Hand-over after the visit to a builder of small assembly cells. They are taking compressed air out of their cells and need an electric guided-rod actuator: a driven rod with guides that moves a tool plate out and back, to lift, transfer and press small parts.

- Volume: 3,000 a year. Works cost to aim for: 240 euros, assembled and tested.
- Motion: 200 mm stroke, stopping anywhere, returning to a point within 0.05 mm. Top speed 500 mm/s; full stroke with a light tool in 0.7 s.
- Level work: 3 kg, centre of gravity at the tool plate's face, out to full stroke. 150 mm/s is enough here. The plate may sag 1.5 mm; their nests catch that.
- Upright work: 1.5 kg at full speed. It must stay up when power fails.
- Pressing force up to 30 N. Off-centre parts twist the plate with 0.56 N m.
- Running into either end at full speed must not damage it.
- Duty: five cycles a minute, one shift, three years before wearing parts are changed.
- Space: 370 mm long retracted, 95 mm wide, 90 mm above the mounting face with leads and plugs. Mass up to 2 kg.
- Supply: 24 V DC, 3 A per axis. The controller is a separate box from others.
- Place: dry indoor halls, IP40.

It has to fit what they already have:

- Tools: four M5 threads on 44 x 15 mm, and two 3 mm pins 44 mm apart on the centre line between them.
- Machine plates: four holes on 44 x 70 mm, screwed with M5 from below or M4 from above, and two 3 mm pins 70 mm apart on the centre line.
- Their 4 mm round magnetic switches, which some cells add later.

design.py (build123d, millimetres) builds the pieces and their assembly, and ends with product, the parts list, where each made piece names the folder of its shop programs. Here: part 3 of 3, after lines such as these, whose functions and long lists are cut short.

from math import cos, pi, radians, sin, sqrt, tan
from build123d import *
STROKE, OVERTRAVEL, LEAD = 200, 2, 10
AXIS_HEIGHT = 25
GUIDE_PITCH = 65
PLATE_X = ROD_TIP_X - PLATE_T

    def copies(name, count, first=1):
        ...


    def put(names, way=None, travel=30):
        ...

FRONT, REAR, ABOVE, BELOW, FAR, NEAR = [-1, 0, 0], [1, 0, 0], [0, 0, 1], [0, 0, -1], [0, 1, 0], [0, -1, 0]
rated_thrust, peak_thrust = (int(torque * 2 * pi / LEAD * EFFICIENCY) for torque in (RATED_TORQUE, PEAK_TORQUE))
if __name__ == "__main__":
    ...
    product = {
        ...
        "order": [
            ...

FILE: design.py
            {"put": ["@motor unit"], "path": [[-15, 0, 0], [0, 0, 40]]}, put(copies("Mounting screw", 4), REAR),  # its pulley slides into the loop
            # The motor is now pulled up with 25 N and its screws are tightened. To change a belt, the motor is drawn back out of the loop.
            put("@belt cover", REAR), put(copies("Cover screw", 4), REAR),
            # The room between each pair of guide bushes is packed with grease.
            put("@guide block", BELOW, 40), put(copies("Block screw", 4), BELOW), put(copies("Guide rod", 2), FRONT, 310),
            put("End plate-1", FRONT), put(copies("Plate bolt", 3), FRONT),  # tightened fully retracted, so that the bushes align all three rods
            put(["Encoder plug-1", "Motor plug-1", "Brake plug-1"], ABOVE),
        ],
        "show": [
            {"move": {"stroke": 170}, "seconds": 1.4},
            {"move": {"stroke": STROKE}, "seconds": 1.2, "steady": True},
            {"move": {"stroke": 60}, "seconds": 1.2},
            {"move": {"stroke": 130}, "seconds": 1},
            {"move": {"stroke": 0}, "seconds": 1.2},
        ],
        "carries": [{"on": ["End plate-1"], "newtons": 30, "way": REAR}, {"on": ["End plate-1"], "newtons": 30}],
        "stands": False,
        "mounted": ["Guide block-1"],
        "spec": {"size": [329, 83, None], "grams": 1870, "volts": 24, "watts": 71,
                 "work": [{"drive": "stroke", "by": "motor", "out": "stroke", "travel": STROKE, "newtons": 30, "rated": rated_thrust}],
                 "loads": [{"on": "End plate-1", "newtons": 17, "way": BELOW, "at": [PLATE_X, GUIDE_PITCH / 2, AXIS_HEIGHT]}]},  # the plate's 0.56 N m
    }
